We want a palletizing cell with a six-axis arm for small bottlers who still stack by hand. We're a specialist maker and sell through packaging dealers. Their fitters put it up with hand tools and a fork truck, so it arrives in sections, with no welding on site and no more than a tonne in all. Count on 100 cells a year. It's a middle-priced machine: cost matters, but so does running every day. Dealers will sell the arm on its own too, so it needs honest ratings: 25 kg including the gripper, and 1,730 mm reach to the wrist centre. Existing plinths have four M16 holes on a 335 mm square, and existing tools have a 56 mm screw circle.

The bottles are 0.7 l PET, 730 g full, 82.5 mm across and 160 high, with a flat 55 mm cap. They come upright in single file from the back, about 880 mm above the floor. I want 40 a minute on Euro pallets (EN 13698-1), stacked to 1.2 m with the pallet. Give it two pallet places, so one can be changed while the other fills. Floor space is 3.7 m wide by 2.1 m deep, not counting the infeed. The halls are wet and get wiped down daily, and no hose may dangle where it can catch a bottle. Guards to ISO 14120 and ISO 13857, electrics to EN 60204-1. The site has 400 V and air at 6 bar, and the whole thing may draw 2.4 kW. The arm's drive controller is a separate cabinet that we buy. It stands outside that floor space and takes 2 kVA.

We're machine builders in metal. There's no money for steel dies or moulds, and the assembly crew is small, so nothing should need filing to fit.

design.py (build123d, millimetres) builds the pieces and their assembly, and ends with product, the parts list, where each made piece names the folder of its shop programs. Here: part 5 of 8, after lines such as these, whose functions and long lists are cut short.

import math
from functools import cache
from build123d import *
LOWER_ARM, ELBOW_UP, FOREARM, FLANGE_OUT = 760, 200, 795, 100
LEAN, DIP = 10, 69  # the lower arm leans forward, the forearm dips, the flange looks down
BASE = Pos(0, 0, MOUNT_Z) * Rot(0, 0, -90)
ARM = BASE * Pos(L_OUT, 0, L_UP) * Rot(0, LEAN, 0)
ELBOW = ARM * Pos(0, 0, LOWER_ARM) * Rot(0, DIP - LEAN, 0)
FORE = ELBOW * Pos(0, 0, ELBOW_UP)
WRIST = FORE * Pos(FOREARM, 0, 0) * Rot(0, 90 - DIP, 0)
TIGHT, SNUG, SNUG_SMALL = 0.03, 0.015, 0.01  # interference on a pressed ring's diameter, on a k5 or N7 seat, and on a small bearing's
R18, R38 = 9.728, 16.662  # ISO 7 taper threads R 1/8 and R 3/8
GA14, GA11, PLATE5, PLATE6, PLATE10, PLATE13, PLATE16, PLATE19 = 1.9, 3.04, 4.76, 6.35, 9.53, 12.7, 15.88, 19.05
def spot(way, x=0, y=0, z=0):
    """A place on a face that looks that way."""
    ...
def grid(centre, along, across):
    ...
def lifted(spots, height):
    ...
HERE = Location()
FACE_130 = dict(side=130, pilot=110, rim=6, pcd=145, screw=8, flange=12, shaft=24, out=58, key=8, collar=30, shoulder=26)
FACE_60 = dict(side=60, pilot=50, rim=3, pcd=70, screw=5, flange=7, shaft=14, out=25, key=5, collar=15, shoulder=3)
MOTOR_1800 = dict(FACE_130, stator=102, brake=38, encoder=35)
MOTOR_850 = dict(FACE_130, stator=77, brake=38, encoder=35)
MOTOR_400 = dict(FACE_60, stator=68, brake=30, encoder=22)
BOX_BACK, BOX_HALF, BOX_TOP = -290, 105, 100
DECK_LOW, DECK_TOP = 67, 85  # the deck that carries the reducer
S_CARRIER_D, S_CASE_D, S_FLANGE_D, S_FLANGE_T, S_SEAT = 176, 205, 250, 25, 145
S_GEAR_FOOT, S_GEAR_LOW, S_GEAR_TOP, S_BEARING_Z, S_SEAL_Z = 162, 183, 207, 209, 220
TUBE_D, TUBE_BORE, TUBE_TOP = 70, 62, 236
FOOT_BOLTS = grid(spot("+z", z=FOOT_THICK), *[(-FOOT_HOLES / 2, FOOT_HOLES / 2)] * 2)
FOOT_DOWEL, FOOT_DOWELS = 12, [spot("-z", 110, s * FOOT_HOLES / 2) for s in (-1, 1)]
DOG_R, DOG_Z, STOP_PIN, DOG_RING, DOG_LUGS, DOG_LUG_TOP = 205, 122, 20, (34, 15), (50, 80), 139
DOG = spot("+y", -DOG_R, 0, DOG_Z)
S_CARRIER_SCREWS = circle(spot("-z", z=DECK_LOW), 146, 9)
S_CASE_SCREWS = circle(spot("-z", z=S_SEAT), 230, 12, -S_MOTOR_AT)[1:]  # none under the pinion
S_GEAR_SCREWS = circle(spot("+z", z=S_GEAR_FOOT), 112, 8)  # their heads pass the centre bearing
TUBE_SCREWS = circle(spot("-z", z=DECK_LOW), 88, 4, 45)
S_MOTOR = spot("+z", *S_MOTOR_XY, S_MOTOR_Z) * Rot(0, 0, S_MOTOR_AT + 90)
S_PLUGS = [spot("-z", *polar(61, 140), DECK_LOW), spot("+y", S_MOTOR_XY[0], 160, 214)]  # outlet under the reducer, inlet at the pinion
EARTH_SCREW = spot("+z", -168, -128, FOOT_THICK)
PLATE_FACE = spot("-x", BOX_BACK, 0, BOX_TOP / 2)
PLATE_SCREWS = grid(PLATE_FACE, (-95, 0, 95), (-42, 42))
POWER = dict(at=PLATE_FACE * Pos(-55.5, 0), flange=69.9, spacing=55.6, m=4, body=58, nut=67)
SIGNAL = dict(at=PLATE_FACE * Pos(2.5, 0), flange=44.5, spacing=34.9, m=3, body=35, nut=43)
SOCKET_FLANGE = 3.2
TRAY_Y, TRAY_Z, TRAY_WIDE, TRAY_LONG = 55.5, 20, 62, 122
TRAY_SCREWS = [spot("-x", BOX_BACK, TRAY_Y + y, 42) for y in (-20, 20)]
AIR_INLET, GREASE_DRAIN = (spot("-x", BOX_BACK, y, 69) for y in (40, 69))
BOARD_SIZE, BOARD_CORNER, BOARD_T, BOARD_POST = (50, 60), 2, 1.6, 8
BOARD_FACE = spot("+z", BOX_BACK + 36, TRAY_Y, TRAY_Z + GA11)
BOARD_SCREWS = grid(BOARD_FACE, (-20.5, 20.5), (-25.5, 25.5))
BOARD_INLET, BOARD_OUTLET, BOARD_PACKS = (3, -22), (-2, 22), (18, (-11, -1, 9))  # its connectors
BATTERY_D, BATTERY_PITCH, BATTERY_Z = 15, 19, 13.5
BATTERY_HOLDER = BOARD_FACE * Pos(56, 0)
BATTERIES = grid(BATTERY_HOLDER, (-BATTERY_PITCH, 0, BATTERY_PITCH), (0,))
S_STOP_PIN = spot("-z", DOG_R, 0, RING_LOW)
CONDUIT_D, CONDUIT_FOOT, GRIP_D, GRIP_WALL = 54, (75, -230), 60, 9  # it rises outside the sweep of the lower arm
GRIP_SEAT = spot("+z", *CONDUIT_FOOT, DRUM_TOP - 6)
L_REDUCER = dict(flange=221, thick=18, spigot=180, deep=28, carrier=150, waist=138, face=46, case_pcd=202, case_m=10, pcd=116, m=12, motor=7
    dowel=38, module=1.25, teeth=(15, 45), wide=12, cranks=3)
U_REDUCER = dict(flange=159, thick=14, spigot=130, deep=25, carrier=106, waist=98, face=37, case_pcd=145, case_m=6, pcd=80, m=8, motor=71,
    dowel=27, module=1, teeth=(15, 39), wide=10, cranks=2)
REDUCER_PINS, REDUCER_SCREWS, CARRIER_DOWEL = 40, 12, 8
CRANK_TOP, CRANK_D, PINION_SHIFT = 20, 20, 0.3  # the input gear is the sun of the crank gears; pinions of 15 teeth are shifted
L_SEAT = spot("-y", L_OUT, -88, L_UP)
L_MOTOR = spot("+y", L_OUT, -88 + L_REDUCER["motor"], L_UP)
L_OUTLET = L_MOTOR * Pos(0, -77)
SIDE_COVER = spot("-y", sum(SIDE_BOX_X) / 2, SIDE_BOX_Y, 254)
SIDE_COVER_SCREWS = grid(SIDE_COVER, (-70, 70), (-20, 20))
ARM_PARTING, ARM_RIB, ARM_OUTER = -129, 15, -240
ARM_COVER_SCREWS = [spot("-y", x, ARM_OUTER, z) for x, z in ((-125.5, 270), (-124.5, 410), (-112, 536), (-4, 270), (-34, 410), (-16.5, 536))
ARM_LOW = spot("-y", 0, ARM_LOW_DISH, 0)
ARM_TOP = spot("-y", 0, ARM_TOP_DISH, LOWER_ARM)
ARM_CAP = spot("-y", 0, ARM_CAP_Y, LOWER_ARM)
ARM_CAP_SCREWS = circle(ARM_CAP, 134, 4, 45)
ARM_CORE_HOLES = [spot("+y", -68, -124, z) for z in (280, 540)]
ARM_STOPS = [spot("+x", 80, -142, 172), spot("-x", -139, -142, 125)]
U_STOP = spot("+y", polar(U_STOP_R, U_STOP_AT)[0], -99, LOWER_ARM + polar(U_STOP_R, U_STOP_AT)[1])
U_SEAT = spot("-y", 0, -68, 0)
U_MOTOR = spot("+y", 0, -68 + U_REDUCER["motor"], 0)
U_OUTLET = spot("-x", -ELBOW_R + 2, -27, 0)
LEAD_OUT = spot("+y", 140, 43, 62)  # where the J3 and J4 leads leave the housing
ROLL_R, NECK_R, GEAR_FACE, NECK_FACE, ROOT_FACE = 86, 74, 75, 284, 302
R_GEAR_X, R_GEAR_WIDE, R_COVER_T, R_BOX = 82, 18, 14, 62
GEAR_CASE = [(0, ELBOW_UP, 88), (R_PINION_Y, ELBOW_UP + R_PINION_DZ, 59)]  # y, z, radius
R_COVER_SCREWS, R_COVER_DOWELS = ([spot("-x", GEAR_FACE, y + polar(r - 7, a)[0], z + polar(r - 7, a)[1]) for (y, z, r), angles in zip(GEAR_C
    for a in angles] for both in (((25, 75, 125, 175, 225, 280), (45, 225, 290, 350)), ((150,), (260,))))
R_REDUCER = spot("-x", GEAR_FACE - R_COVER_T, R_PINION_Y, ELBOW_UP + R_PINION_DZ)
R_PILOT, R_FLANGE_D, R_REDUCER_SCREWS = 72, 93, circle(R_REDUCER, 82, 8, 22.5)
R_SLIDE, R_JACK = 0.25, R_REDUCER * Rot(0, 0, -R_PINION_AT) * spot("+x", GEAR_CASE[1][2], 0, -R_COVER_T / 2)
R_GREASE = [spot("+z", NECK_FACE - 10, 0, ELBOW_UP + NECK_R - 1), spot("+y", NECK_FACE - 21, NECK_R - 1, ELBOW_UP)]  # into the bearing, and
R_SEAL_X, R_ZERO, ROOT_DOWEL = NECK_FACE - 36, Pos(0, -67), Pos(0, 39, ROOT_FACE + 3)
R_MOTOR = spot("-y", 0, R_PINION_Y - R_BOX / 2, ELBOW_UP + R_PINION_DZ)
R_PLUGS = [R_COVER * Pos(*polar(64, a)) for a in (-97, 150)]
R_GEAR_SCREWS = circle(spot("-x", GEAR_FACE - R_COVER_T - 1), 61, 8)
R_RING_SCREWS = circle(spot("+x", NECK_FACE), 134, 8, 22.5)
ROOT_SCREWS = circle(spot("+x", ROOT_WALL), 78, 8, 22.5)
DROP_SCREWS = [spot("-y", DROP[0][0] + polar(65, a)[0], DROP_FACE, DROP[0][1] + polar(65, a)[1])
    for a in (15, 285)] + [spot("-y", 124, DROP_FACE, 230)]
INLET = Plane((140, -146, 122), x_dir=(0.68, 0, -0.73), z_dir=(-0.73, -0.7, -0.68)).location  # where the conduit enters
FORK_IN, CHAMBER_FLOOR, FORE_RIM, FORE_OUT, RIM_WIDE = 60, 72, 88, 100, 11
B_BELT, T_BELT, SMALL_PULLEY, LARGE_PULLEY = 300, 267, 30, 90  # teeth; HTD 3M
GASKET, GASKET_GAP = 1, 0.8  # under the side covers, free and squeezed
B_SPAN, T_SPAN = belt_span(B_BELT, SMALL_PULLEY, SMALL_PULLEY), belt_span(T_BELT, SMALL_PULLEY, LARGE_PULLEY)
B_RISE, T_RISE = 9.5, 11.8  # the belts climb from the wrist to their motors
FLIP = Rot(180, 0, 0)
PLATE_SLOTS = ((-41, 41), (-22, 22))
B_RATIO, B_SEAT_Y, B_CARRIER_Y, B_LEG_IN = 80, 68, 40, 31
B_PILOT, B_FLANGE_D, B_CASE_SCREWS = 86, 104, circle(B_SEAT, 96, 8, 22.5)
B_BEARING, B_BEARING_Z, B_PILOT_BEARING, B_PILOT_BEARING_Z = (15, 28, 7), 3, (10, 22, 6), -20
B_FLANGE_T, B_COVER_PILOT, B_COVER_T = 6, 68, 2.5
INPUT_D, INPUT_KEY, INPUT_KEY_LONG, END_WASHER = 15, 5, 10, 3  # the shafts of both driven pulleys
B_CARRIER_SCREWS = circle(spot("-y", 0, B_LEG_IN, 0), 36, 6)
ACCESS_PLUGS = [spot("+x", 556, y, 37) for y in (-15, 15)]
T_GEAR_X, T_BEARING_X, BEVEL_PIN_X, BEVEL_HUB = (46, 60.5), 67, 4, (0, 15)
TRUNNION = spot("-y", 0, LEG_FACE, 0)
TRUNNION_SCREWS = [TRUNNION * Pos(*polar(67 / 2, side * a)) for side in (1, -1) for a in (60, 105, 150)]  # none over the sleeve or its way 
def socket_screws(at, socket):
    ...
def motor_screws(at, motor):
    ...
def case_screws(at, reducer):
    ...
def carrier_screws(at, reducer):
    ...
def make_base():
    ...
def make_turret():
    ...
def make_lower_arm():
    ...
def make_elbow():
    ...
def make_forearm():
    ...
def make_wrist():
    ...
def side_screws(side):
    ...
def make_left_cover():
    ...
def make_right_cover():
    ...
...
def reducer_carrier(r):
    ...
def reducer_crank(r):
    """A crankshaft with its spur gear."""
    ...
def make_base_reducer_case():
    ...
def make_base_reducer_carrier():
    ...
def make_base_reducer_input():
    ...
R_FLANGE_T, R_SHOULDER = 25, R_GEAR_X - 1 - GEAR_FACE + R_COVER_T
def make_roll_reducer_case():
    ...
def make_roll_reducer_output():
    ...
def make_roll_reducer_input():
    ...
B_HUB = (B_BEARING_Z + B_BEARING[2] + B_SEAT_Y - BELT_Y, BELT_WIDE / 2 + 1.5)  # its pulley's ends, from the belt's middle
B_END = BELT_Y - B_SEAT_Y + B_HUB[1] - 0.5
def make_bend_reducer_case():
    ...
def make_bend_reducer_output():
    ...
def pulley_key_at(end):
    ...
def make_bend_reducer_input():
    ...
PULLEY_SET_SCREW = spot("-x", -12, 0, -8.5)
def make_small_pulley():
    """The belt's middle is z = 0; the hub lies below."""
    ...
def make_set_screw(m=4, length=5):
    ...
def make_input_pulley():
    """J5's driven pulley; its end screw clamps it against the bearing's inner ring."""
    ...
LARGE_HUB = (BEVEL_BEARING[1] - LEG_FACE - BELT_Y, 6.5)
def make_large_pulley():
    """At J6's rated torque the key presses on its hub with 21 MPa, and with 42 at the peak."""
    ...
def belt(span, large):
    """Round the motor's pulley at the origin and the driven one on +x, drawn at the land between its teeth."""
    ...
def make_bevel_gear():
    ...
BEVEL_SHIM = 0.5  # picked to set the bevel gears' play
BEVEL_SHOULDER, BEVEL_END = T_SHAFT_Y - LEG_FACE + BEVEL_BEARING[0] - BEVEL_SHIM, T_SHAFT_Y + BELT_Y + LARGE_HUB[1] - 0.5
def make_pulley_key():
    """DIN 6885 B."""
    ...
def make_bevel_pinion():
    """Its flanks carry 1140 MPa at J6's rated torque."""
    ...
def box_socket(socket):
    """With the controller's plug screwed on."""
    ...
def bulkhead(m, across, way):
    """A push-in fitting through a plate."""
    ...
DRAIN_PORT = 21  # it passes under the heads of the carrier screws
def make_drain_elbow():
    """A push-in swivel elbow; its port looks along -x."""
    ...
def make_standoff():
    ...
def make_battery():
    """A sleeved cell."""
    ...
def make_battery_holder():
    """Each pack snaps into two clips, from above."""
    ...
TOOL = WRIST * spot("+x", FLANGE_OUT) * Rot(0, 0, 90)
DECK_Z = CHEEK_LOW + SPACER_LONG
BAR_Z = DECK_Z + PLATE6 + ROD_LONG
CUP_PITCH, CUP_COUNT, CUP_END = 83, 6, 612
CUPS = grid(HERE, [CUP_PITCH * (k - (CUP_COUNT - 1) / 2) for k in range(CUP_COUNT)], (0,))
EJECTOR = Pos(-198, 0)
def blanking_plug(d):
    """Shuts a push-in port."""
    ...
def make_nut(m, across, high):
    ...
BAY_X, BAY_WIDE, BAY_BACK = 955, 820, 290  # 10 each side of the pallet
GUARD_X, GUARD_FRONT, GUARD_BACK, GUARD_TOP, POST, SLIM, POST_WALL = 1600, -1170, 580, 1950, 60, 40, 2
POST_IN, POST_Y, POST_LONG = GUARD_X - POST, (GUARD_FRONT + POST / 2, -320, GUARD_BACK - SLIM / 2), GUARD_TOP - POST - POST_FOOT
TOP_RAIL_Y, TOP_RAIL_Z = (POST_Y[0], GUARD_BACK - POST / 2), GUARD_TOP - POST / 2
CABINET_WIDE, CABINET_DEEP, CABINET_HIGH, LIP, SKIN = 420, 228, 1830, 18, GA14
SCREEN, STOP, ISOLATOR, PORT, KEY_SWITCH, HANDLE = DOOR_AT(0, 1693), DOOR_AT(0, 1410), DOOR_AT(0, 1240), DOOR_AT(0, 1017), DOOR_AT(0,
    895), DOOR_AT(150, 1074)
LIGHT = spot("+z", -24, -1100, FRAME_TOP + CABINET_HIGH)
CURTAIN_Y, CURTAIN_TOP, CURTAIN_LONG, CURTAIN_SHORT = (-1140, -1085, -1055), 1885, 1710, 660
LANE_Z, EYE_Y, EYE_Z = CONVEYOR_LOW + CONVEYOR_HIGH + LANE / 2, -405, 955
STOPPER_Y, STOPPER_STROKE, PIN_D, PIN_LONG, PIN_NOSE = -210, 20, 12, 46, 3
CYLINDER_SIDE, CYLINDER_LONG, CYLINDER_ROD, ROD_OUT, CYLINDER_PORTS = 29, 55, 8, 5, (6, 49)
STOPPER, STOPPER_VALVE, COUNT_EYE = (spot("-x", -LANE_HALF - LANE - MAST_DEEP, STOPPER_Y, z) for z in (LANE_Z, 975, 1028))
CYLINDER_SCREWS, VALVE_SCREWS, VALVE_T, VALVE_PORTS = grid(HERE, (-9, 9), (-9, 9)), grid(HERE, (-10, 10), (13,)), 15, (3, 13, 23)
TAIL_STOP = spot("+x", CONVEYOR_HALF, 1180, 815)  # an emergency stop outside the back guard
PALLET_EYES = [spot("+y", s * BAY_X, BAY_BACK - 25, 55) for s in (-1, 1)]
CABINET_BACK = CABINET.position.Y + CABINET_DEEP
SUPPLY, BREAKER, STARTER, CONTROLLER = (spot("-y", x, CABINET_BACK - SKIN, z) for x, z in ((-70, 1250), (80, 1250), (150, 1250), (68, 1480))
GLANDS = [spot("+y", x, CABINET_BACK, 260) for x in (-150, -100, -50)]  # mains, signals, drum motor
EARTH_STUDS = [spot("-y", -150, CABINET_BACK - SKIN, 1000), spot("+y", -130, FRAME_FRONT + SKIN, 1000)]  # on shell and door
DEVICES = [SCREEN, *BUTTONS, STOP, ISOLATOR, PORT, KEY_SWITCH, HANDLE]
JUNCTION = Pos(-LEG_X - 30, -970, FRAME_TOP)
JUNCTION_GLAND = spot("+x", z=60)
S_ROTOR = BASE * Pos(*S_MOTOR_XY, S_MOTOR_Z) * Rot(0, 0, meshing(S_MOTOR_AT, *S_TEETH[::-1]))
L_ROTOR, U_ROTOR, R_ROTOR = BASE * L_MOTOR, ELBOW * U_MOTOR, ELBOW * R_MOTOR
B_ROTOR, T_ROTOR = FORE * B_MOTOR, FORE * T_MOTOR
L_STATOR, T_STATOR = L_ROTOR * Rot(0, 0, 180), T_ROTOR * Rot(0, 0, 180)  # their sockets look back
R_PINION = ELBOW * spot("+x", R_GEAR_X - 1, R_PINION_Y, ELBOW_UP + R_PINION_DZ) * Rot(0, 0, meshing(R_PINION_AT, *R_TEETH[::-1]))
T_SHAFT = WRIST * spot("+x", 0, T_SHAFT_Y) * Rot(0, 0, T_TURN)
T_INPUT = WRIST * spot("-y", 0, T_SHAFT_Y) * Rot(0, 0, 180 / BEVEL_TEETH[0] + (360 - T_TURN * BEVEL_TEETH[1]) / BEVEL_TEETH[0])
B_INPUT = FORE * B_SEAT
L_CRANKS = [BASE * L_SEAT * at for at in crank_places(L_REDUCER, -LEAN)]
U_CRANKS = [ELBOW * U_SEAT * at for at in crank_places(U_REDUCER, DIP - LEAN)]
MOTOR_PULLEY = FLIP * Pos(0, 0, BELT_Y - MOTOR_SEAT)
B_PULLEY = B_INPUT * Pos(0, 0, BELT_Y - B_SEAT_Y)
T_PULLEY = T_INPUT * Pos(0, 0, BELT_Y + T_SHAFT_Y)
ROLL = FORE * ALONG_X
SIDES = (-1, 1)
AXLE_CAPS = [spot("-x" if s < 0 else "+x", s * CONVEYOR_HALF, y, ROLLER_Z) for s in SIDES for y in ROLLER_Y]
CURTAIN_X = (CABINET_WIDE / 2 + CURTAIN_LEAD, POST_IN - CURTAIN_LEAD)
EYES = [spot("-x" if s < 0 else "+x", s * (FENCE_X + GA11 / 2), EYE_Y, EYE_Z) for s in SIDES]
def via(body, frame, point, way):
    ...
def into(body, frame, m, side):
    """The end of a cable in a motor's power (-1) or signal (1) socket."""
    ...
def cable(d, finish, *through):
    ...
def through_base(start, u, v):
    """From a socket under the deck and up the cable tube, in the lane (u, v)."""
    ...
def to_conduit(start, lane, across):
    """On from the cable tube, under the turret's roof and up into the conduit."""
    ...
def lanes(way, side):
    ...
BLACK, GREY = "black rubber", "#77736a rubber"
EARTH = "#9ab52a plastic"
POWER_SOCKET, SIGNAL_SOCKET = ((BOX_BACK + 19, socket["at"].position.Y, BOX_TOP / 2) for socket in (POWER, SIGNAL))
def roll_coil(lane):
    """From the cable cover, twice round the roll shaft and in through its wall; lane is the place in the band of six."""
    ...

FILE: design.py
def arm_cables():
    board = BASE * BOARD_FACE * Pos(0, 0, BOARD_POST + BOARD_T)
    cables = [
        # Through J1 to the conduit, and in that up the lower arm to the elbow, where they branch:
        # the power harness (phases, earth and brakes of J3 to J6), the signal harness (their encoders, and the gripper's valve) and the air
        cable(16, BLACK, *to_conduit(lanes((POWER_SOCKET, (0, -12, 0)), 1), (18, -6), 14)),
        cable(14, BLACK, *to_conduit(lanes((SIGNAL_SOCKET, (0, -7, 0)), 1), (1, -10), -3)),
        cable(6, "blue plastic", *to_conduit(tuple((AIR_INLET * Pos(0, 0, -11)).position), (-10, -20), -16)),
        # The conduit bows out over both joints and slides in the channel, with the slack for their whole ranges
        cable(CONDUIT_D, GREY, via("turret", BASE, (*CONDUIT_FOOT, 276), (0, 0, 1)), via("turret", BASE, (*CONDUIT_FOOT, 310), (0, 0, 1)),
            via("lower arm", ARM, (15, -290, 0), (0, 0, 1)), via("lower arm", ARM, (-64, -212, 240), (-0.05, 0, 1)),
            via("lower arm", ARM, (-70, -212, 560), (0, 0, 1)), via("lower arm", ARM, (-10, -222, 742), (0.75, -0.05, 0.65)),
            via("elbow", ELBOW * INLET, (0, 0, 76), (0, 0, -1)), via("elbow", ELBOW * INLET, (0, 0, 36), (0, 0, -1))),
        # J1's spent grease goes to a plugged port on the connector plate
        cable(10, "white plastic", via("cell", BASE * S_PLUGS[0], (-20, 0, DRAIN_PORT), (-1, 0, 0)), via("cell", BASE, (-180, 60, 54), (-1, 0.2, 0.1)),
            via("cell", BASE * GREASE_DRAIN, (0, 0, -12), (0, 0, 1))),
        # The encoder board: 24 V from the signal socket, 5 V and backup into the encoder leads, and two leads from each pack
        cable(4, BLACK, via("cell", BASE, (BOX_BACK + 19, 6, 52), (1, 0, 0)), via("cell", BASE, (BOX_BACK + 38, 20, 58), (0, 1, 0)),
            via("cell", board, (*BOARD_INLET, 6), (0, 0, -1))),
        cable(5, BLACK, via("cell", board, (*BOARD_OUTLET, 6), (0, 0, 1)), via("cell", BASE, (BOX_BACK + 48, 30, 76), (0, -1, 0)),
            via("cell", BASE, (BOX_BACK + 19, 4, 60), (-1, 0, 0))),
        *(cable(1.5, finish, via("cell", BASE * pack, (0, 22 * pole, BATTERY_Z + 7), (0, 0, 1)),
            via("cell", board, (BOARD_PACKS[0], y + 1 - pole, 5), (0, 0, -1)))
          for pack, y in zip(BATTERIES, BOARD_PACKS[1]) for pole, finish in ((1, "red plastic"), (-1, "black plastic"))),
        cable(4, EARTH, via("cell", BASE * EARTH_SCREW, (-6, 0, 2), (-1, 0, 0.3)), via("cell", BASE, (BOX_BACK - 10, -124, 30), (-1, 0.2, 0)),
            via("cell", BASE * POWER["at"], (-POWER["body"] / 2, 0, 44), (1, 0, 0))),
    ]
    for side, d, socket, high, first, second in ((-1, 13, POWER_SOCKET, 14, (-20, 2), (12, 14)), (1, 6, SIGNAL_SOCKET, 7, (-13, 14), (-2, 20))):
        cables += [  # J1 and J2: power with brake (4 x 2.5 mm2 and a pair), and encoder
            cable(d, BLACK, *through_base(lanes((socket, (0, 7, high)), 1), *first), via("turret", BASE, (-70, 0, 307 + 7 * side), (-0.7, 0, 0.7)),
                via("turret", BASE, (-158, 0, 360 + 17 * side), (-0.3, 0.4, 0.6)), into("turret", BASE * S_MOTOR, MOTOR_1800, side)),
            cable(d, BLACK, *through_base(lanes((socket, (0, 7, -high)), 1), *second),
                via("turret", BASE, (2, 22 + 6 * side, 330), (0, 0.2, 1)), via("turret", BASE, (20, 130 + 6 * side, 440), (0.6, 0.4, 0.5)),
                into("turret", L_STATOR, MOTOR_1800, -side)),
        ]
    inlet = lambda u, v: via("elbow", ELBOW * INLET, (u, v, 36), (0, 0, -1))
    for side, large, small in ((-1, 9, 7), (1, 6, 4.5)):  # power with brake (1.5 mm2 to J3, 0.5 to the wrist's motors), and encoder
        out = lambda z: [inlet(10 * side, z), via("elbow", ELBOW, (178 + 7 * side, -100, 148 + z), (0, 1, 0)),
            via("elbow", ELBOW, (168 + 6 * side, -34, 126 + z), (-0.4, 0.6, -0.7)), via("elbow", ELBOW, (140 + 6 * side, 42, 62 + z), (0, 1, 0))]
        cables += [
            cable(large, BLACK, *out(-5), into("elbow", ELBOW * U_MOTOR, MOTOR_850, side)),
            cable(small, BLACK, *out(5), via("elbow", ELBOW, (70, 76 + 6 * side, 76), (-1, -0.3, 0)),
                via("elbow", ELBOW, (40, -10, 100 + 3 * side), (0, -1, 0)), into("elbow", ELBOW * R_MOTOR, MOTOR_400, side)),
        ]
        # In a loose coil round the roll shaft, then along its bore to the wrist motors
        for frame, lane in ((B_ROTOR, 1), (T_STATOR, -1)):
            cables.append(cable(small, BLACK, inlet(5 * side, 15 + 4 * lane), *roll_coil((side + lane / 2) * (small + 0.2) - 3),
                via("forearm", FORE, (250, 4 * side, 10 + 4 * lane), (1, 0, 0)), via("forearm", FORE, (312, 6 * side, 13 + 4 * lane), (1, 0, 0)),
                via("forearm", FORE, (348, 5 * side - 8 * lane, 60), (0.2, 0, 1)), via("forearm", FORE, (385, 5 * side - 10 * lane, 102), (1, 0, 0)),
                via("forearm", FORE, (424, 5 * side - 12 * lane, 101.5), (1, 0, 0)),
                via("forearm", FORE, (443 + 4 * side, -30 * lane, 84), (0, -0.5 * lane, -1)), into("forearm", frame, MOTOR_400, side)))
    for d, finish, y, z, lane in ((6, "blue plastic", -7, 20, 14), (4, BLACK, 7, 50, 8.5)):  # the gripper's air and its valve lead; both unplug at the ejector
        cables.append(cable(d, finish, inlet(y, -14), *roll_coil(lane), via("forearm", FORE, (258, y, -6), (1, 0, 0)),
            via("forearm", FORE, (700, 7 + y, -6), (1, 0, 0)), via("wrist", WRIST, (40, 7 + y, 0), (1, 0, 0)),
            via("flange", TOOL, (0, y, DECK_Z + PLATE6), (0, 0, 1)), via("flange", TOOL * EJECTOR, (28, 0, DECK_Z + PLATE6 + z), (-1, 0, 0))))
    tee = lambda k, way: via("flange", TOOL * CUPS[k], (22 * way, 0, BAR_Z - 100), (1, 0, 0))
    cables += [cable(6, "#1c8a96 plastic", tee(k, 1), tee(k + 1, -1)) for k in range(CUP_COUNT - 1)]
    return cables + [cable(6, "#1c8a96 plastic", via("flange", TOOL * EJECTOR, (-24, 0, DECK_Z + PLATE6 + 54), (-1, 0, 0)), tee(0, -1))]


def cell_cables():
    at = lambda point, way: via("cell", HERE, point, way)
    into_top = lambda unit, x, deep=50: via("cell", unit, (x, 62, deep), (0, -1, 0))
    into_foot = lambda unit, x, deep=50: via("cell", unit, (x, -62, deep), (0, 1, 0))
    back = lambda points: [[body, point, [-v for v in way]] for body, point, way in points[::-1]]
    into_device = lambda device_, x=0: via("door", device_, (x, 0, -40), (0, 0, 1))
    terminal = lambda x, y: via("cell", JUNCTION, (x, y, 80), (0, 0, 1))
    stud = lambda k, x, y: via(("cell", "door")[k], EARTH_STUDS[k], (6 * x, 6 * y, 8.5), (-x, -y, 0))

    def hinge_loop(z, lane):
        """Hangs at the hinges, with slack for the open door."""
        return [at((-170, -1125 - lane, z), (0, 0, -1)), at((-150, -1150 - lane / 2, z - 170), (0.5, -1, 0)),
            via("door", HERE, (-130 + lane, -1190, z), (0, 0, 1))]

    def into_cabinet(k):
        """Through a gland, and up inside the cabinet."""
        return [via("cell", GLANDS[k], (0, 0, 26), (0, 0, -1)), via("cell", GLANDS[k], (0, 0, -24), (0, 0, -1)),
            at((GLANDS[k].position.X, CABINET_BACK - 90, 400), (0, 0, 1))]

    def up_to_tray(x, y):
        return [terminal(0.8 * x, y), via("cell", JUNCTION, (0.8 * x, y, 140), (0, 0, 1)), at((-262 + x, -880 + y, 560), (0.2, 0.2, 1)),
            at((-230 + x, -760, 722 - y), (0, 1, 0))]

    # Mains (EN 60204-1): the plant's feed comes along the tray and runs unbroken to the isolator; from there by the breaker to the 24 V supply
    # and, by the starter, unbroken to the drum motor. No 400 V lead enters the junction box
    cables = [
        cable(10, "grey plastic", at((-216, GUARD_BACK + 60, 700), (0, -1, 0)), at((-216, 260, 700), (0, -1, 0)), at((-216, -760, 722), (0, -1, 0)),
            at((-246, -876, 560), (-0.2, -0.2, -1)), at((-225, -885, 350), (0.4, 0, -1)), *into_cabinet(0), at((-170, -1070, 1200), (0, 0, 1)),
            *hinge_loop(1220, 0), into_device(ISOLATOR, -5)),
        cable(8, BLACK, *back([*hinge_loop(1190, 12), into_device(ISOLATOR, 5)]), at((-90, -1080, 1150), (1, 0, -0.3)), into_foot(BREAKER, 0)),
        *(cable(6, BLACK, *back([into_top(BREAKER, x)]), into_top(unit, -x)) for unit, x in ((SUPPLY, -12), (STARTER, 12))),
        cable(6, BLACK, *(via("cell", AXLE_CAPS[0], (0, 0, z), (0, 0, 1)) for z in (-23, 40)), at((-250, -890, 770), (0, -0.1, -1)),
            at((-245, -902, 560), (0.1, 0, -1)), at((-130, -900, 340), (1, 0, -0.8)), *into_cabinet(2), into_foot(STARTER, 0)),
        # Earth: the mains cable's core leaves its sheath at the gland and goes to the shell, and on to the door and the supply; frame and guard are bolted to the shell, bare metal on metal
        cable(4, EARTH, via("cell", GLANDS[0], (0, 0, -10), (0, 0, -1)), at((GLANDS[0].position.X - 12, CABINET_BACK - 50, 340), (0, 0, 1)),
            stud(0, 0, -1)),
        cable(4, EARTH, *back([stud(0, -1, 0)]), *hinge_loop(960, 0), stud(1, 0, 1)), cable(4, EARTH, *back([stud(0, 1, 0)]), into_foot(SUPPLY, 0)),
        # 24 V and signals
        cable(5, "red plastic", *back([into_top(SUPPLY, -12)]), into_foot(CONTROLLER, -100)),
        cable(4, "blue plastic", *back([into_top(STARTER, 12)]), into_foot(CONTROLLER, 64)),
        cable(10, BLACK, *(via("cell", JUNCTION * JUNCTION_GLAND, (0, 0, z), (0, 0, 1)) for z in (20, 62)), at((-170, -912, 222), (1, 0.2, 0.1)),
            *into_cabinet(1), at((-110, -1060, 1300), (0, 0, 1)), into_foot(CONTROLLER, -112, 80)),
        cable(4, "blue plastic", *back([into_top(CONTROLLER, -90)]), via("cell", LIGHT, (0, 0, -40), (0, 0, 1))),
        *(cable(4, "blue plastic", via("cell", CONTROLLER, (-120, 12 * k - 36, 90), (-1, 0, 0)), *hinge_loop(1400, 4 * k), into_device(d))
            for k, d in enumerate((*DEVICES[:5], PORT, KEY_SWITCH))),
    ]
    # Along the tray and out at the back: the stop circuit and the bus to the robot controller
    cables += [cable(10, "#1f9a5a plastic", *up_to_tray(x, 0), at((-230 + x, 260, 700), (0, 1, 0)), at((-230 + x, GUARD_BACK + 60, 700), (0, 1, 0)))
        for x in (-14, 0)]
    # The stopper: the plant's air and two tubes on to the cylinder, and the leads of the valve and the counting eye
    port = lambda k, way: via("cell", STOPPER_VALVE, (0, VALVE_PORTS[k], VALVE_T + 12), (0, 0, way))
    cables.append(cable(6, "blue plastic", at((-254, GUARD_BACK + 60, 698), (0, -1, 0)), at((-254, -60, 698), (0, -1, 0)),
        at((-235, STOPPER_Y - 5, 850), (0, 0, 1)), port(0, -1)))
    cables += [cable(4, "blue plastic", port(k, 1), via("cell", STOPPER_VALVE, (48, 18 * k, 58), (0.4, 1, -0.6 * (2 - k))),
        via("cell", STOPPER, (CYLINDER_SIDE / 2 + 12, 0, z), (-1, 0, 0))) for k, z in enumerate(CYLINDER_PORTS, 1)]
    for x, end in ((-15, via("cell", STOPPER_VALVE, (0, -18, VALVE_T), (0, 0, -1))), (15, via("cell", COUNT_EYE, (0, 0, 36), (0, 0, -1)))):
        cables.append(cable(4, BLACK, *up_to_tray(x, -10), at((-230 + x, -380, 728), (0, 1, 0)), at((-228 + x, STOPPER_Y - 30, 880), (0, 0.1, 1)), end))
    for s, eye in zip(SIDES, EYES):
        under = [at((-180, -560, 670), (1, 0.2, 0)), at((180, -480, 670), (1, 0.2, 0))] if s > 0 else [at((-225, -540, 745), (0, 1, 0.3))]
        cables.append(cable(4, BLACK, *up_to_tray(5 * s, -12)[:4 - (s > 0)], *under, at((s * 235, EYE_Y - 20, 880), (0, 0, 1)),
            via("cell", eye, (0, 0, 36), (0, 0, -1))))
        # The pallet eye's lead runs under the bay stop and forward between rail and guide
        cables.append(cable(4, BLACK, terminal(4 * s, 14), via("cell", JUNCTION, (4 * s, 14, 145), (0, 0, 1)), at((-372 + 5 * s, -890, 250), (0, 0, -1)),
            at((-372 + 5 * s, -886, 100), (0, 0, -1)), *([at((-320, -880, 62), (1, 0, 0)), at((320, -880, 62), (1, 0, 0))] if s > 0 else []),
            at((s * 398, -830, 62), (0, 1, 0)), at((s * 398, 280, 62), (0, 1, 0)), at((s * 450, 335, 66), (s, 0, 0)),
            at((s * (BAY_X - 40), 335, 66), (s, 0, 0)), via("cell", PALLET_EYES[s > 0], (0, 0, 36), (0, 0, -1))))
        # Light curtains: the long one and the pair of short ones each have their own lead in the front rail
        for k, x in enumerate(CURTAIN_X):
            low = CURTAIN_TOP - CURTAIN_SHORT
            in_rail = lambda v: [at((s * (x - 16), POST_Y[0] + v, TOP_RAIL_Z + 5 * k - 2.5), (-s, 0, 0)),
                at((s * (CABINET_WIDE / 2 - 14), POST_Y[0] + v, TOP_RAIL_Z + 5 * k - 2.5), (-s, 0, 0)), into_top(CONTROLLER, 50 * s + 10 * k, 55 + 2 * v)]
            cables += [
                cable(4, BLACK, at((s * x, CURTAIN_Y[0], CURTAIN_TOP), (0, 0, 1)), at((s * x, CURTAIN_Y[0], CURTAIN_TOP + 14), (0, 0, 1)), *in_rail(-2.5)),
                cable(4, BLACK, at((s * x, CURTAIN_Y[1], CURTAIN_TOP), (0, 0, 1)), at((s * x, POST_Y[0] + POST / 2 + 3, TOP_RAIL_Z), (0, -1, 0)),
                    at((s * x, POST_Y[0] + 20, TOP_RAIL_Z), (0, -1, 0)), *in_rail(2.5)),
                cable(4, BLACK, at((s * x, CURTAIN_Y[2], low), (0, 0, -1)), at((s * x, sum(CURTAIN_Y[1:]) / 2, low - 15), (0, -1, 0)),
                    at((s * x, CURTAIN_Y[1], low), (0, 0, 1))),
            ]
    # The stop at the conveyor's tail: along the tray, through the skirt's slot and under the conveyor
    cables.append(cable(5, "yellow plastic", *up_to_tray(18, 8), at((-206, 260, 696), (0, 1, 0)), at((-206, GUARD_BACK + 60, 696), (0, 1, 0)),
        at((-170, 720, 678), (1, 0.2, 0)), at((190, 780, 678), (1, 0.2, 0)), at((215, 900, 780), (0, 1, 0.4)), via("cell", TAIL_STOP, (-34, 0, 16), (1, 0, 0))))
    return cables


if __name__ == "__main__":
    assembly = Compound(children=[
        # Base and J1
        BASE * make_base(),  # Base-1
        *[BASE * at * ring(17, 30, 3) for at in FOOT_BOLTS],  # Anchor washer
        *[BASE * at * ring(16.2, 27.4, 3.5) for at in lifted(FOOT_BOLTS, 3)],  # Anchor spring washer
        *[BASE * at * screw(16, 45) for at in lifted(FOOT_BOLTS, 6.5)],  # Anchor bolt
        *[BASE * at * Pos(0, 0, 3) * dowel(FOOT_DOWEL, 30) for at in FOOT_DOWELS],  # Base dowel
        BASE * DOG * dowel(STOP_PIN, 2 * DOG_LUGS[1]),  # Dog rod-1
        *[BASE * DOG * at * Pos(0, 0, -DOG_LUGS[0]) * ring(STOP_PIN - 0.5, *DOG_RING) for at in (HERE, FLIP)],  # Dog ring
        BASE * DOG * Pos(0, 0, -PLATE19 / 2) * make_stop_dog(),  # Stop dog-1
        BASE * S_STOP_PIN * dowel(STOP_PIN + SNUG, 40),  # J1 stop pin-1
        BASE * EARTH_SCREW * ring(6.4, 12, 1),  # Earth tag-1
        *[BASE * at * screw(6, 10) for at in [EARTH_SCREW * Pos(0, 0, 1)]],  # Earth screw
        BASE * spot("-z", z=S_SEAT) * o_ring(205),  # J1 case O-ring-1
        BASE * S_MOTOR * o_ring(110),  # J1 motor O-ring-1
        BASE * spot("-z", z=DECK_LOW) * o_ring(70),  # Tube O-ring-1
        *[BASE * at * grommet(58, TUBE_BORE, 10, 65, 2) for at in (spot("-z", z=DECK_LOW - 6), spot("+z", z=TUBE_TOP))],  # Tube bush
        BASE * make_base_reducer_carrier(),  # J1 carrier-1
        BASE * make_base_reducer_case(),  # J1 case-1
        BASE * make_base_reducer_input(),  # J1 input-1
        *[BASE * at * screw(12, 35) for at in S_CARRIER_SCREWS],  # J1 carrier screw
        *[BASE * at * screw(10, 40) for at in lifted(S_CASE_SCREWS, S_FLANGE_T)],  # J1 case screw
        BASE * make_centre_gear(),  # Centre gear-1
        *[BASE * at * screw(6, 45) for at in lifted(S_GEAR_SCREWS, 33)],  # Centre gear screw
        BASE * Pos(0, 0, S_BEARING_Z) * deep_groove(80, 100, 10, 5.5, "outer"),  # Centre bearing outer ring-1
        BASE * Pos(0, 0, S_BEARING_Z) * deep_groove(80, 100, 10, 5.5, "inner"),  # Centre bearing inner ring-1
        BASE * Pos(0, 0, S_SEAL_Z + 10) * FLIP * seal(70, 90, 10),  # Tube seal-1
        BASE * make_cable_tube(),  # Cable tube-1
        *[BASE * at * screw(5, 16) for at in lifted(TUBE_SCREWS, 6)],  # Cable tube screw
        BASE * S_PLUGS[0] * make_drain_elbow(),  # Drain elbow-1
        BASE * GREASE_DRAIN * Pos(0, 0, GA11) * bulkhead(16, 19, 10),  # Grease drain-1
        BASE * GREASE_DRAIN * FLIP * make_nut(16, 19, 4),  # Grease drain nut-1
        BASE * GREASE_DRAIN * Pos(0, 0, GA11 + 16) * blanking_plug(10),  # J1 outlet plug-1
        BASE * S_PLUGS[1] * taper_plug(R38, 10, 8),  # J1 inlet plug-1
        BASE * S_MOTOR * motor_stator(MOTOR_1800),  # J1 stator-1
        BASE * S_MOTOR * motor_brake(MOTOR_1800),  # J1 brake-1
        BASE * S_MOTOR * motor_encoder(MOTOR_1800),  # J1 encoder-1
        S_ROTOR * motor_rotor(MOTOR_1800),  # J1 rotor-1
        *[BASE * at * screw(8, 25) for at in lifted(motor_screws(S_MOTOR, FACE_130), 12)],  # J1 motor screw
        S_ROTOR * Pos(0, 0, -FACE_130["shoulder"] - S_PINION_WIDE) * make_base_pinion(),  # Base pinion-1
        S_ROTOR * FLIP * Pos(0, 0, FACE_130["shoulder"] + S_PINION_WIDE) * ring(6.4, 32, 3),  # Base pinion washer-1
        S_ROTOR * FLIP * Pos(0, 0, FACE_130["shoulder"] + S_PINION_WIDE + 3) * screw(6, 16),  # Base pinion screw-1
        BASE * PLATE_FACE * make_connector_plate(),  # Connector plate-1
        *[BASE * at * screw(4, 12) for at in lifted(PLATE_SCREWS, GA11)],  # Connector plate screw
        BASE * POWER["at"] * Pos(0, 0, GA11) * box_socket(POWER),  # Power socket-1
        *[BASE * at * screw(4, 12) for at in lifted(socket_screws(POWER["at"], POWER), GA11 + SOCKET_FLANGE)],  # Power socket screw
        *[BASE * at * make_nut(4, 7, 3.2) for at in socket_screws(POWER["at"] * FLIP, POWER)],  # Power socket nut
        BASE * SIGNAL["at"] * Pos(0, 0, GA11) * box_socket(SIGNAL),  # Signal socket-1
        *[BASE * at * screw(3, 10) for at in lifted(socket_screws(SIGNAL["at"], SIGNAL), GA11 + SOCKET_FLANGE)],  # Signal socket screw
        *[BASE * at * make_nut(3, 5.5, 2.4) for at in socket_screws(SIGNAL["at"] * FLIP, SIGNAL)],  # Signal socket nut
        BASE * AIR_INLET * Pos(0, 0, GA11) * bulkhead(14, 17, 6),  # Air inlet-1
        BASE * AIR_INLET * FLIP * make_nut(14, 17, 4),  # Air inlet nut-1
        BASE * Pos(BOX_BACK, TRAY_Y, TRAY_Z) * make_board_tray(),  # Board tray-1
        *[BASE * at * screw(3, 6) for at in lifted(TRAY_SCREWS, GA11)],  # Tray screw
        *[BASE * at * make_standoff() for at in BOARD_SCREWS],  # Standoff
        BASE * BOARD_FACE * Pos(0, 0, BOARD_POST) * make_board(),  # Encoder board-1
        *[BASE * at * screw(3, 6) for at in lifted(BOARD_SCREWS, BOARD_POST + BOARD_T)],  # Board screw
        BASE * BATTERY_HOLDER * make_battery_holder(),  # Battery holder-1
        *[BASE * at * screw(3, 6) for at in lifted(BATTERIES[::2], 2)],  # Holder screw
        *[BASE * at * make_battery() for at in BATTERIES],  # Battery pack
        # Turret and J2
        BASE * make_turret(),  # Turret-1
        BASE * GRIP_SEAT * make_conduit_grip(),  # Lower conduit grip-1
        BASE * SIDE_COVER * make_box_cover(),  # Box cover-1
        *[BASE * at * screw(5, 12) for at in lifted(SIDE_COVER_SCREWS, GA11)],  # Box cover screw
        BASE * L_SEAT * reducer_case(L_REDUCER),  # J2 case-1
        BASE * L_SEAT * Rot(0, 0, -LEAN) * reducer_carrier(L_REDUCER),  # J2 carrier-1
        *[at * reducer_crank(L_REDUCER) for at in L_CRANKS],  # J2 crank
        ARM * spot("+y", L_REDUCER["dowel"], L_SEAT.position.Y - L_REDUCER["face"]) * dowel(CARRIER_DOWEL, 20),  # J2 dowel-1
        *[BASE * at * screw(10, 35) for at in lifted(case_screws(L_SEAT, L_REDUCER), L_REDUCER["thick"])],  # J2 case screw
        *[ARM * at * ring(13, 24, 2.5) for at in carrier_screws(ARM_LOW, L_REDUCER)],  # J2 carrier washer
        *[ARM * at * screw(12, 40) for at in lifted(carrier_screws(ARM_LOW, L_REDUCER), 2.5)],  # J2 carrier screw
        BASE * L_SEAT * o_ring(180),  # J2 case O-ring-1
        BASE * L_MOTOR * o_ring(110),  # J2 motor O-ring-1
        L_STATOR * motor_stator(MOTOR_1800),  # J2 stator-1
        L_STATOR * motor_brake(MOTOR_1800),  # J2 brake-1
        L_STATOR * motor_encoder(MOTOR_1800),  # J2 encoder-1
        L_ROTOR * motor_rotor(MOTOR_1800),  # J2 rotor-1
        *[BASE * at * screw(8, 25) for at in lifted(motor_screws(L_MOTOR, FACE_130), 12)],  # J2 motor screw
        L_ROTOR * FLIP * make_shoulder_input_gear(),  # J2 input gear-1
        L_ROTOR * FLIP * Pos(0, 0, L_REDUCER["motor"] + CRANK_TOP) * screw(6, 50),  # J2 input screw-1
        ARM * ARM_LOW * taper_plug(R38, 10, 8),  # J2 inlet plug-1
        BASE * L_OUTLET * taper_plug(R38, 10, 8),  # J2 outlet plug-1
        # Lower arm and J3
        ARM * make_lower_arm(),  # Lower arm-1
        ARM * spot("-y", 0, ARM_OUTER, 0) * make_arm_cover(),  # Arm cover-1
        *[ARM * at * screw(5, 12) for at in lifted(ARM_COVER_SCREWS, GA11)],  # Arm cover screw
        ARM * ARM_CAP * make_arm_cap(),  # Arm cap-1
        *[ARM * at * screw(5, 12) for at in lifted(ARM_CAP_SCREWS, GA11)],  # Arm cap screw
        *[ARM * at * cup(44.2, 8, 1.5) for at in ARM_CORE_HOLES],  # Core plug
        *[ARM * at * make_buffer() for at in ARM_STOPS],  # Buffer
        ARM * U_STOP * make_bumper(),  # J3 bumper-1
        ELBOW * U_SEAT * reducer_case(U_REDUCER),  # J3 case-1
        ELBOW * U_SEAT * Rot(0, 0, DIP - LEAN) * reducer_carrier(U_REDUCER),  # J3 carrier-1
        *[at * reducer_crank(U_REDUCER) for at in U_CRANKS],  # J3 crank
        ARM * spot("+y", U_REDUCER["dowel"], U_SEAT.position.Y - U_REDUCER["face"], LOWER_ARM) * dowel(CARRIER_DOWEL, 20),  # J3 dowel-1
        *[ELBOW * at * screw(6, 25) for at in lifted(case_screws(U_SEAT, U_REDUCER), U_REDUCER["thick"])],  # J3 case screw
        *[ARM * at * ring(8.4, 16, 1.6) for at in carrier_screws(ARM_TOP, U_REDUCER)],  # J3 carrier washer
        *[ARM * at * screw(8, 40) for at in lifted(carrier_screws(ARM_TOP, U_REDUCER), 1.6)],  # J3 carrier screw
        ELBOW * U_SEAT * o_ring(130),  # J3 case O-ring-1
        ELBOW * U_MOTOR * o_ring(110),  # J3 motor O-ring-1
        ELBOW * U_MOTOR * motor_stator(MOTOR_850),  # J3 stator-1
        ELBOW * U_MOTOR * motor_brake(MOTOR_850),  # J3 brake-1
        ELBOW * U_MOTOR * motor_encoder(MOTOR_850),  # J3 encoder-1
        U_ROTOR * motor_rotor(MOTOR_850),  # J3 rotor-1
        *[ELBOW * at * screw(8, 25) for at in lifted(motor_screws(U_MOTOR, FACE_130), 12)],  # J3 motor screw
        U_ROTOR * FLIP * make_elbow_input_gear(),  # J3 input gear-1
        U_ROTOR * FLIP * Pos(0, 0, U_REDUCER["motor"] + CRANK_TOP) * screw(6, 45),  # J3 input screw-1
        ARM * ARM_TOP * taper_plug(R38, 10, 8),  # J3 inlet plug-1
        ELBOW * U_OUTLET * taper_plug(R38, 10, 8),  # J3 outlet plug-1
        # Elbow and J4
        ELBOW * make_elbow(),  # Elbow housing-1
        ELBOW * make_cable_cover(),  # Cable cover-1
        *[ELBOW * at * screw(5, 16) for at in lifted(DROP_SCREWS, DROP_EAR)],  # Cable cover screw
        ELBOW * INLET * Pos(0, 0, 44) * make_conduit_grip(),  # Upper conduit grip-1
        ELBOW * LEAD_OUT * grommet(31, 38, 9, 44, 3),  # Elbow grommet-1
        ELBOW * spot("+x", GEAR_FACE - R_COVER_T, 0, ELBOW_UP) * make_gear_cover(),  # Gear cover-1
        *[ELBOW * at * screw(5, 25) for at in lifted(R_COVER_SCREWS, R_COVER_T)],  # Gear cover screw
        *[ELBOW * at * dowel(5, 16) for at in R_COVER_DOWELS],  # Gear cover dowel
        ELBOW * R_JACK * Pos(0, 0, R_PILOT / 2 + 25 - GEAR_CASE[1][2]) * make_set_screw(6, 25),  # J4 jack screw-1
        *[ELBOW * at * screw(6, 6) for at in R_GREASE],  # Roll grease screw

        ROLL * Pos(0, 0, R_SEAL_X) * seal(90, 110, 12),  # Roll bearing seal-1
        *[ELBOW * at * taper_plug(R18, 8, 5) for at in R_PLUGS],  # J4 grease plug
        ROLL * Pos(0, 0, GEAR_FACE - 11) * seal(80, 100, 10),  # Roll rear seal-1
        ROLL * Pos(0, 0, GEAR_FACE + 45) * FLIP * seal(72, 90, 10),  # Roll inner seal-1
        ROLL * Pos(0, 0, NECK_FACE + R_RING_T) * FLIP * seal(100, 120, 12),  # Roll front seal-1
        ROLL * Pos(0, 0, ROLL_BEARING_X) * crossed_rollers(80, 120, 16, 99, 6.1, "outer"),  # Roll bearing outer ring-1
        ROLL * Pos(0, 0, ROLL_BEARING_X) * crossed_rollers(80, 120, 16, 99, 6.1, "inner"),  # Roll bearing inner ring-1
        ROLL * Pos(0, 0, NECK_FACE) * make_roll_ring(),  # Roll ring-1
        *[FORE * at * screw(5, 16) for at in lifted(R_RING_SCREWS, R_RING_SEAT)],  # Roll ring screw
        ROLL * make_roll_shaft(),  # Roll shaft-1
        ROLL * spot("+x", 33.5, 0, HARNESS_HOLE_X) * grommet(22, 25, 8, 25, 0),  # Shaft grommet-1
        ROLL * make_roll_nut(),  # Roll nut-1
        ROLL * make_roll_gear(),  # Roll gear-1
        *[FORE * at * screw(5, 45) for at in R_GEAR_SCREWS],  # Roll gear screw
        ELBOW * R_REDUCER * make_roll_reducer_case(),  # J4 case-1
        R_PINION * FLIP * Pos(0, 0, R_SHOULDER) * make_roll_reducer_output(),  # J4 output-1
        R_ROTOR * make_roll_reducer_input(),  # J4 input-1
        *[ELBOW * at * screw(5, 35) for at in lifted(R_REDUCER_SCREWS, R_FLANGE_T)],  # J4 case screw
        R_PINION * make_roll_pinion(),  # Roll pinion-1
        R_PINION * Pos(0, 0, R_PINION_WIDE) * ring(6.4, 28, 3),  # Roll pinion washer-1
        R_PINION * Pos(0, 0, R_PINION_WIDE + 3) * screw(6, 16),  # Roll pinion screw-1
        R_ROTOR * motor_stator(MOTOR_400),  # J4 stator-1
        R_ROTOR * motor_brake(MOTOR_400),  # J4 brake-1
        R_ROTOR * motor_encoder(MOTOR_400),  # J4 encoder-1
        R_ROTOR * motor_rotor(MOTOR_400),  # J4 rotor-1
        *[ELBOW * at * screw(5, 16) for at in lifted(motor_screws(R_MOTOR, FACE_60), 7)],  # J4 motor screw
        # Forearm, J5 and J6 drives
        FORE * make_forearm(),  # Forearm-1
        *[FORE * at * screw(8, 25) for at in ROOT_SCREWS],  # Root screw
        ROLL * ROOT_DOWEL * dowel(6, 16),  # Root dowel-1
        *[FORE * at * make_hole_plug() for at in ACCESS_PLUGS],  # Access plug
        FORE * make_left_cover(),  # Left cover-1
        FORE * make_right_cover(),  # Right cover-1
        *[FORE * at * make_cover_gasket() for at in (spot("-y", 0, FORE_RIM + GASKET, 0), spot("-y", 0, -FORE_RIM, 0))],  # Cover gasket
        *[FORE * at * screw(4, 12) for at in side_screws(1)],  # Left cover screw
        *[FORE * at * screw(4, 12) for at in side_screws(-1)],  # Right cover screw
        B_ROTOR * motor_stator(MOTOR_400),  # J5 stator-1
        B_ROTOR * motor_brake(MOTOR_400),  # J5 brake-1
        B_ROTOR * motor_encoder(MOTOR_400),  # J5 encoder-1
        B_ROTOR * motor_rotor(MOTOR_400),  # J5 rotor-1
        B_ROTOR * FLIP * make_motor_plate(),  # J5 motor plate-1
        *[at * screw(5, 12) for at in lifted(motor_screws(B_ROTOR, FACE_60), 7)],  # J5 motor screw
        *[at * ring(4.3, 9, 0.8) for at in lifted(grid(B_ROTOR * FLIP, *PLATE_SLOTS), PLATE5)],  # J5 plate washer
        *[at * screw(4, 12) for at in lifted(grid(B_ROTOR * FLIP, *PLATE_SLOTS), PLATE5 + 0.8)],  # J5 plate screw
        B_ROTOR * MOTOR_PULLEY * make_small_pulley(),  # J5 motor pulley-1
        B_ROTOR * MOTOR_PULLEY * PULLEY_SET_SCREW * make_set_screw(),  # J5 motor pulley screw-1
        B_ROTOR * MOTOR_PULLEY * Rot(0, 0, B_RISE) * belt(B_SPAN, SMALL_PULLEY),  # J5 belt-1
        T_STATOR * motor_stator(MOTOR_400),  # J6 stator-1
        T_STATOR * motor_brake(MOTOR_400),  # J6 brake-1
        T_STATOR * motor_encoder(MOTOR_400),  # J6 encoder-1
        T_ROTOR * motor_rotor(MOTOR_400),  # J6 rotor-1
        T_ROTOR * FLIP * make_motor_plate(),  # J6 motor plate-1
        *[at * screw(5, 12) for at in lifted(motor_screws(T_ROTOR, FACE_60), 7)],  # J6 motor screw
        *[at * ring(4.3, 9, 0.8) for at in lifted(grid(T_ROTOR * FLIP, *PLATE_SLOTS), PLATE5)],  # J6 plate washer
        *[at * screw(4, 12) for at in lifted(grid(T_ROTOR * FLIP, *PLATE_SLOTS), PLATE5 + 0.8)],  # J6 plate screw
        T_ROTOR * MOTOR_PULLEY * make_small_pulley(),  # J6 motor pulley-1
        T_ROTOR * MOTOR_PULLEY * PULLEY_SET_SCREW * make_set_screw(),  # J6 motor pulley screw-1
        T_ROTOR * MOTOR_PULLEY * Rot(0, 0, -T_RISE) * belt(T_SPAN, LARGE_PULLEY),  # J6 belt-1
        B_INPUT * make_bend_reducer_case(),  # J5 case-1
        WRIST * spot("+y", 0, B_SEAT_Y, 0) * make_bend_reducer_output(),  # J5 output-1
        B_INPUT * make_bend_reducer_input(),  # J5 wave generator-1
        B_INPUT * make_input_cover(),  # J5 input cover-1
        B_INPUT * Pos(0, 0, B_BEARING_Z) * outer_ring(*B_BEARING),  # J5 input bearing outer ring-1
        B_INPUT * Pos(0, 0, B_BEARING_Z) * inner_ring(*B_BEARING),  # J5 input bearing inner ring-1
        B_INPUT * Pos(0, 0, B_PILOT_BEARING_Z) * outer_ring(*B_PILOT_BEARING),  # J5 pilot bearing outer ring-1
        B_INPUT * Pos(0, 0, B_PILOT_BEARING_Z) * inner_ring(*B_PILOT_BEARING),  # J5 pilot bearing inner ring-1
        *[FORE * at * screw(4, 16) for at in lifted(B_CASE_SCREWS, B_FLANGE_T + B_COVER_T)],  # J5 case screw
        B_INPUT * pulley_key_at(B_END) * make_pulley_key(),  # Pulley key-2
        B_PULLEY * make_input_pulley(),  # J5 input pulley-1
        B_PULLEY * Pos(0, 0, B_HUB[1]) * make_end_washer(),  # Large pulley washer-2
        B_PULLEY * Pos(0, 0, B_HUB[1] + END_WASHER) * make_end_screw(),  # J5 input pulley screw-1
        # Wrist and J6
        WRIST * make_wrist(),  # Wrist body-1
        *[WRIST * at * screw(6, 20) for at in B_CARRIER_SCREWS],  # J5 output screw
        WRIST * spot("-y", 0, -20.5, 0) * cup(52, 4.5, 1.5),  # End cap-1
        WRIST * TRUNNION * make_trunnion(),  # Trunnion-1
        *[WRIST * at * screw(4, 20) for at in lifted(TRUNNION_SCREWS, TRUNNION_SEAT)],  # Trunnion screw
        FORE * spot("-y", FOREARM, 10 - CHAMBER_FLOOR, 0) * outer_ring(80, 100, 10),  # Fork bearing outer ring-1
        FORE * spot("-y", FOREARM, 10 - CHAMBER_FLOOR, 0) * inner_ring(80, 100, 10),  # Fork bearing inner ring-1
        WRIST * TRUNNION * Pos(0, 0, BEVEL_BEARING[0]) * outer_ring(INPUT_D, BEVEL_SEAT, 13),  # Bevel bearing outer ring-1
        WRIST * TRUNNION * Pos(0, 0, BEVEL_BEARING[0]) * inner_ring(INPUT_D, BEVEL_SEAT, 13),  # Bevel bearing inner ring-1
        WRIST * TRUNNION * Pos(0, 0, BEVEL_BEARING[0] - 1.2) * circlip(28, BEVEL_GROOVE, 1.2),  # Bevel circlip-1
        T_INPUT * Pos(0, 0, BEVEL_SHOULDER) * ring(INPUT_D + 0.1, 20, BEVEL_SHIM),  # Bevel spacer-1
        T_INPUT * pulley_key_at(BEVEL_END) * make_pulley_key(),  # Pulley key-1
        T_INPUT * make_bevel_pinion(),  # Bevel pinion-1
        T_PULLEY * make_large_pulley(),  # Large pulley-1
        T_PULLEY * Pos(0, 0, LARGE_HUB[1]) * make_end_washer(),  # Large pulley washer-1
        T_PULLEY * Pos(0, 0, LARGE_HUB[1] + END_WASHER) * make_end_screw(),  # Large pulley screw-1
        T_SHAFT * make_bevel_gear(),  # Bevel gear-1
        T_SHAFT * spot("+x", -9, 0, BEVEL_PIN_X) * ring(2.4, 4, 18),  # Bevel pin-1
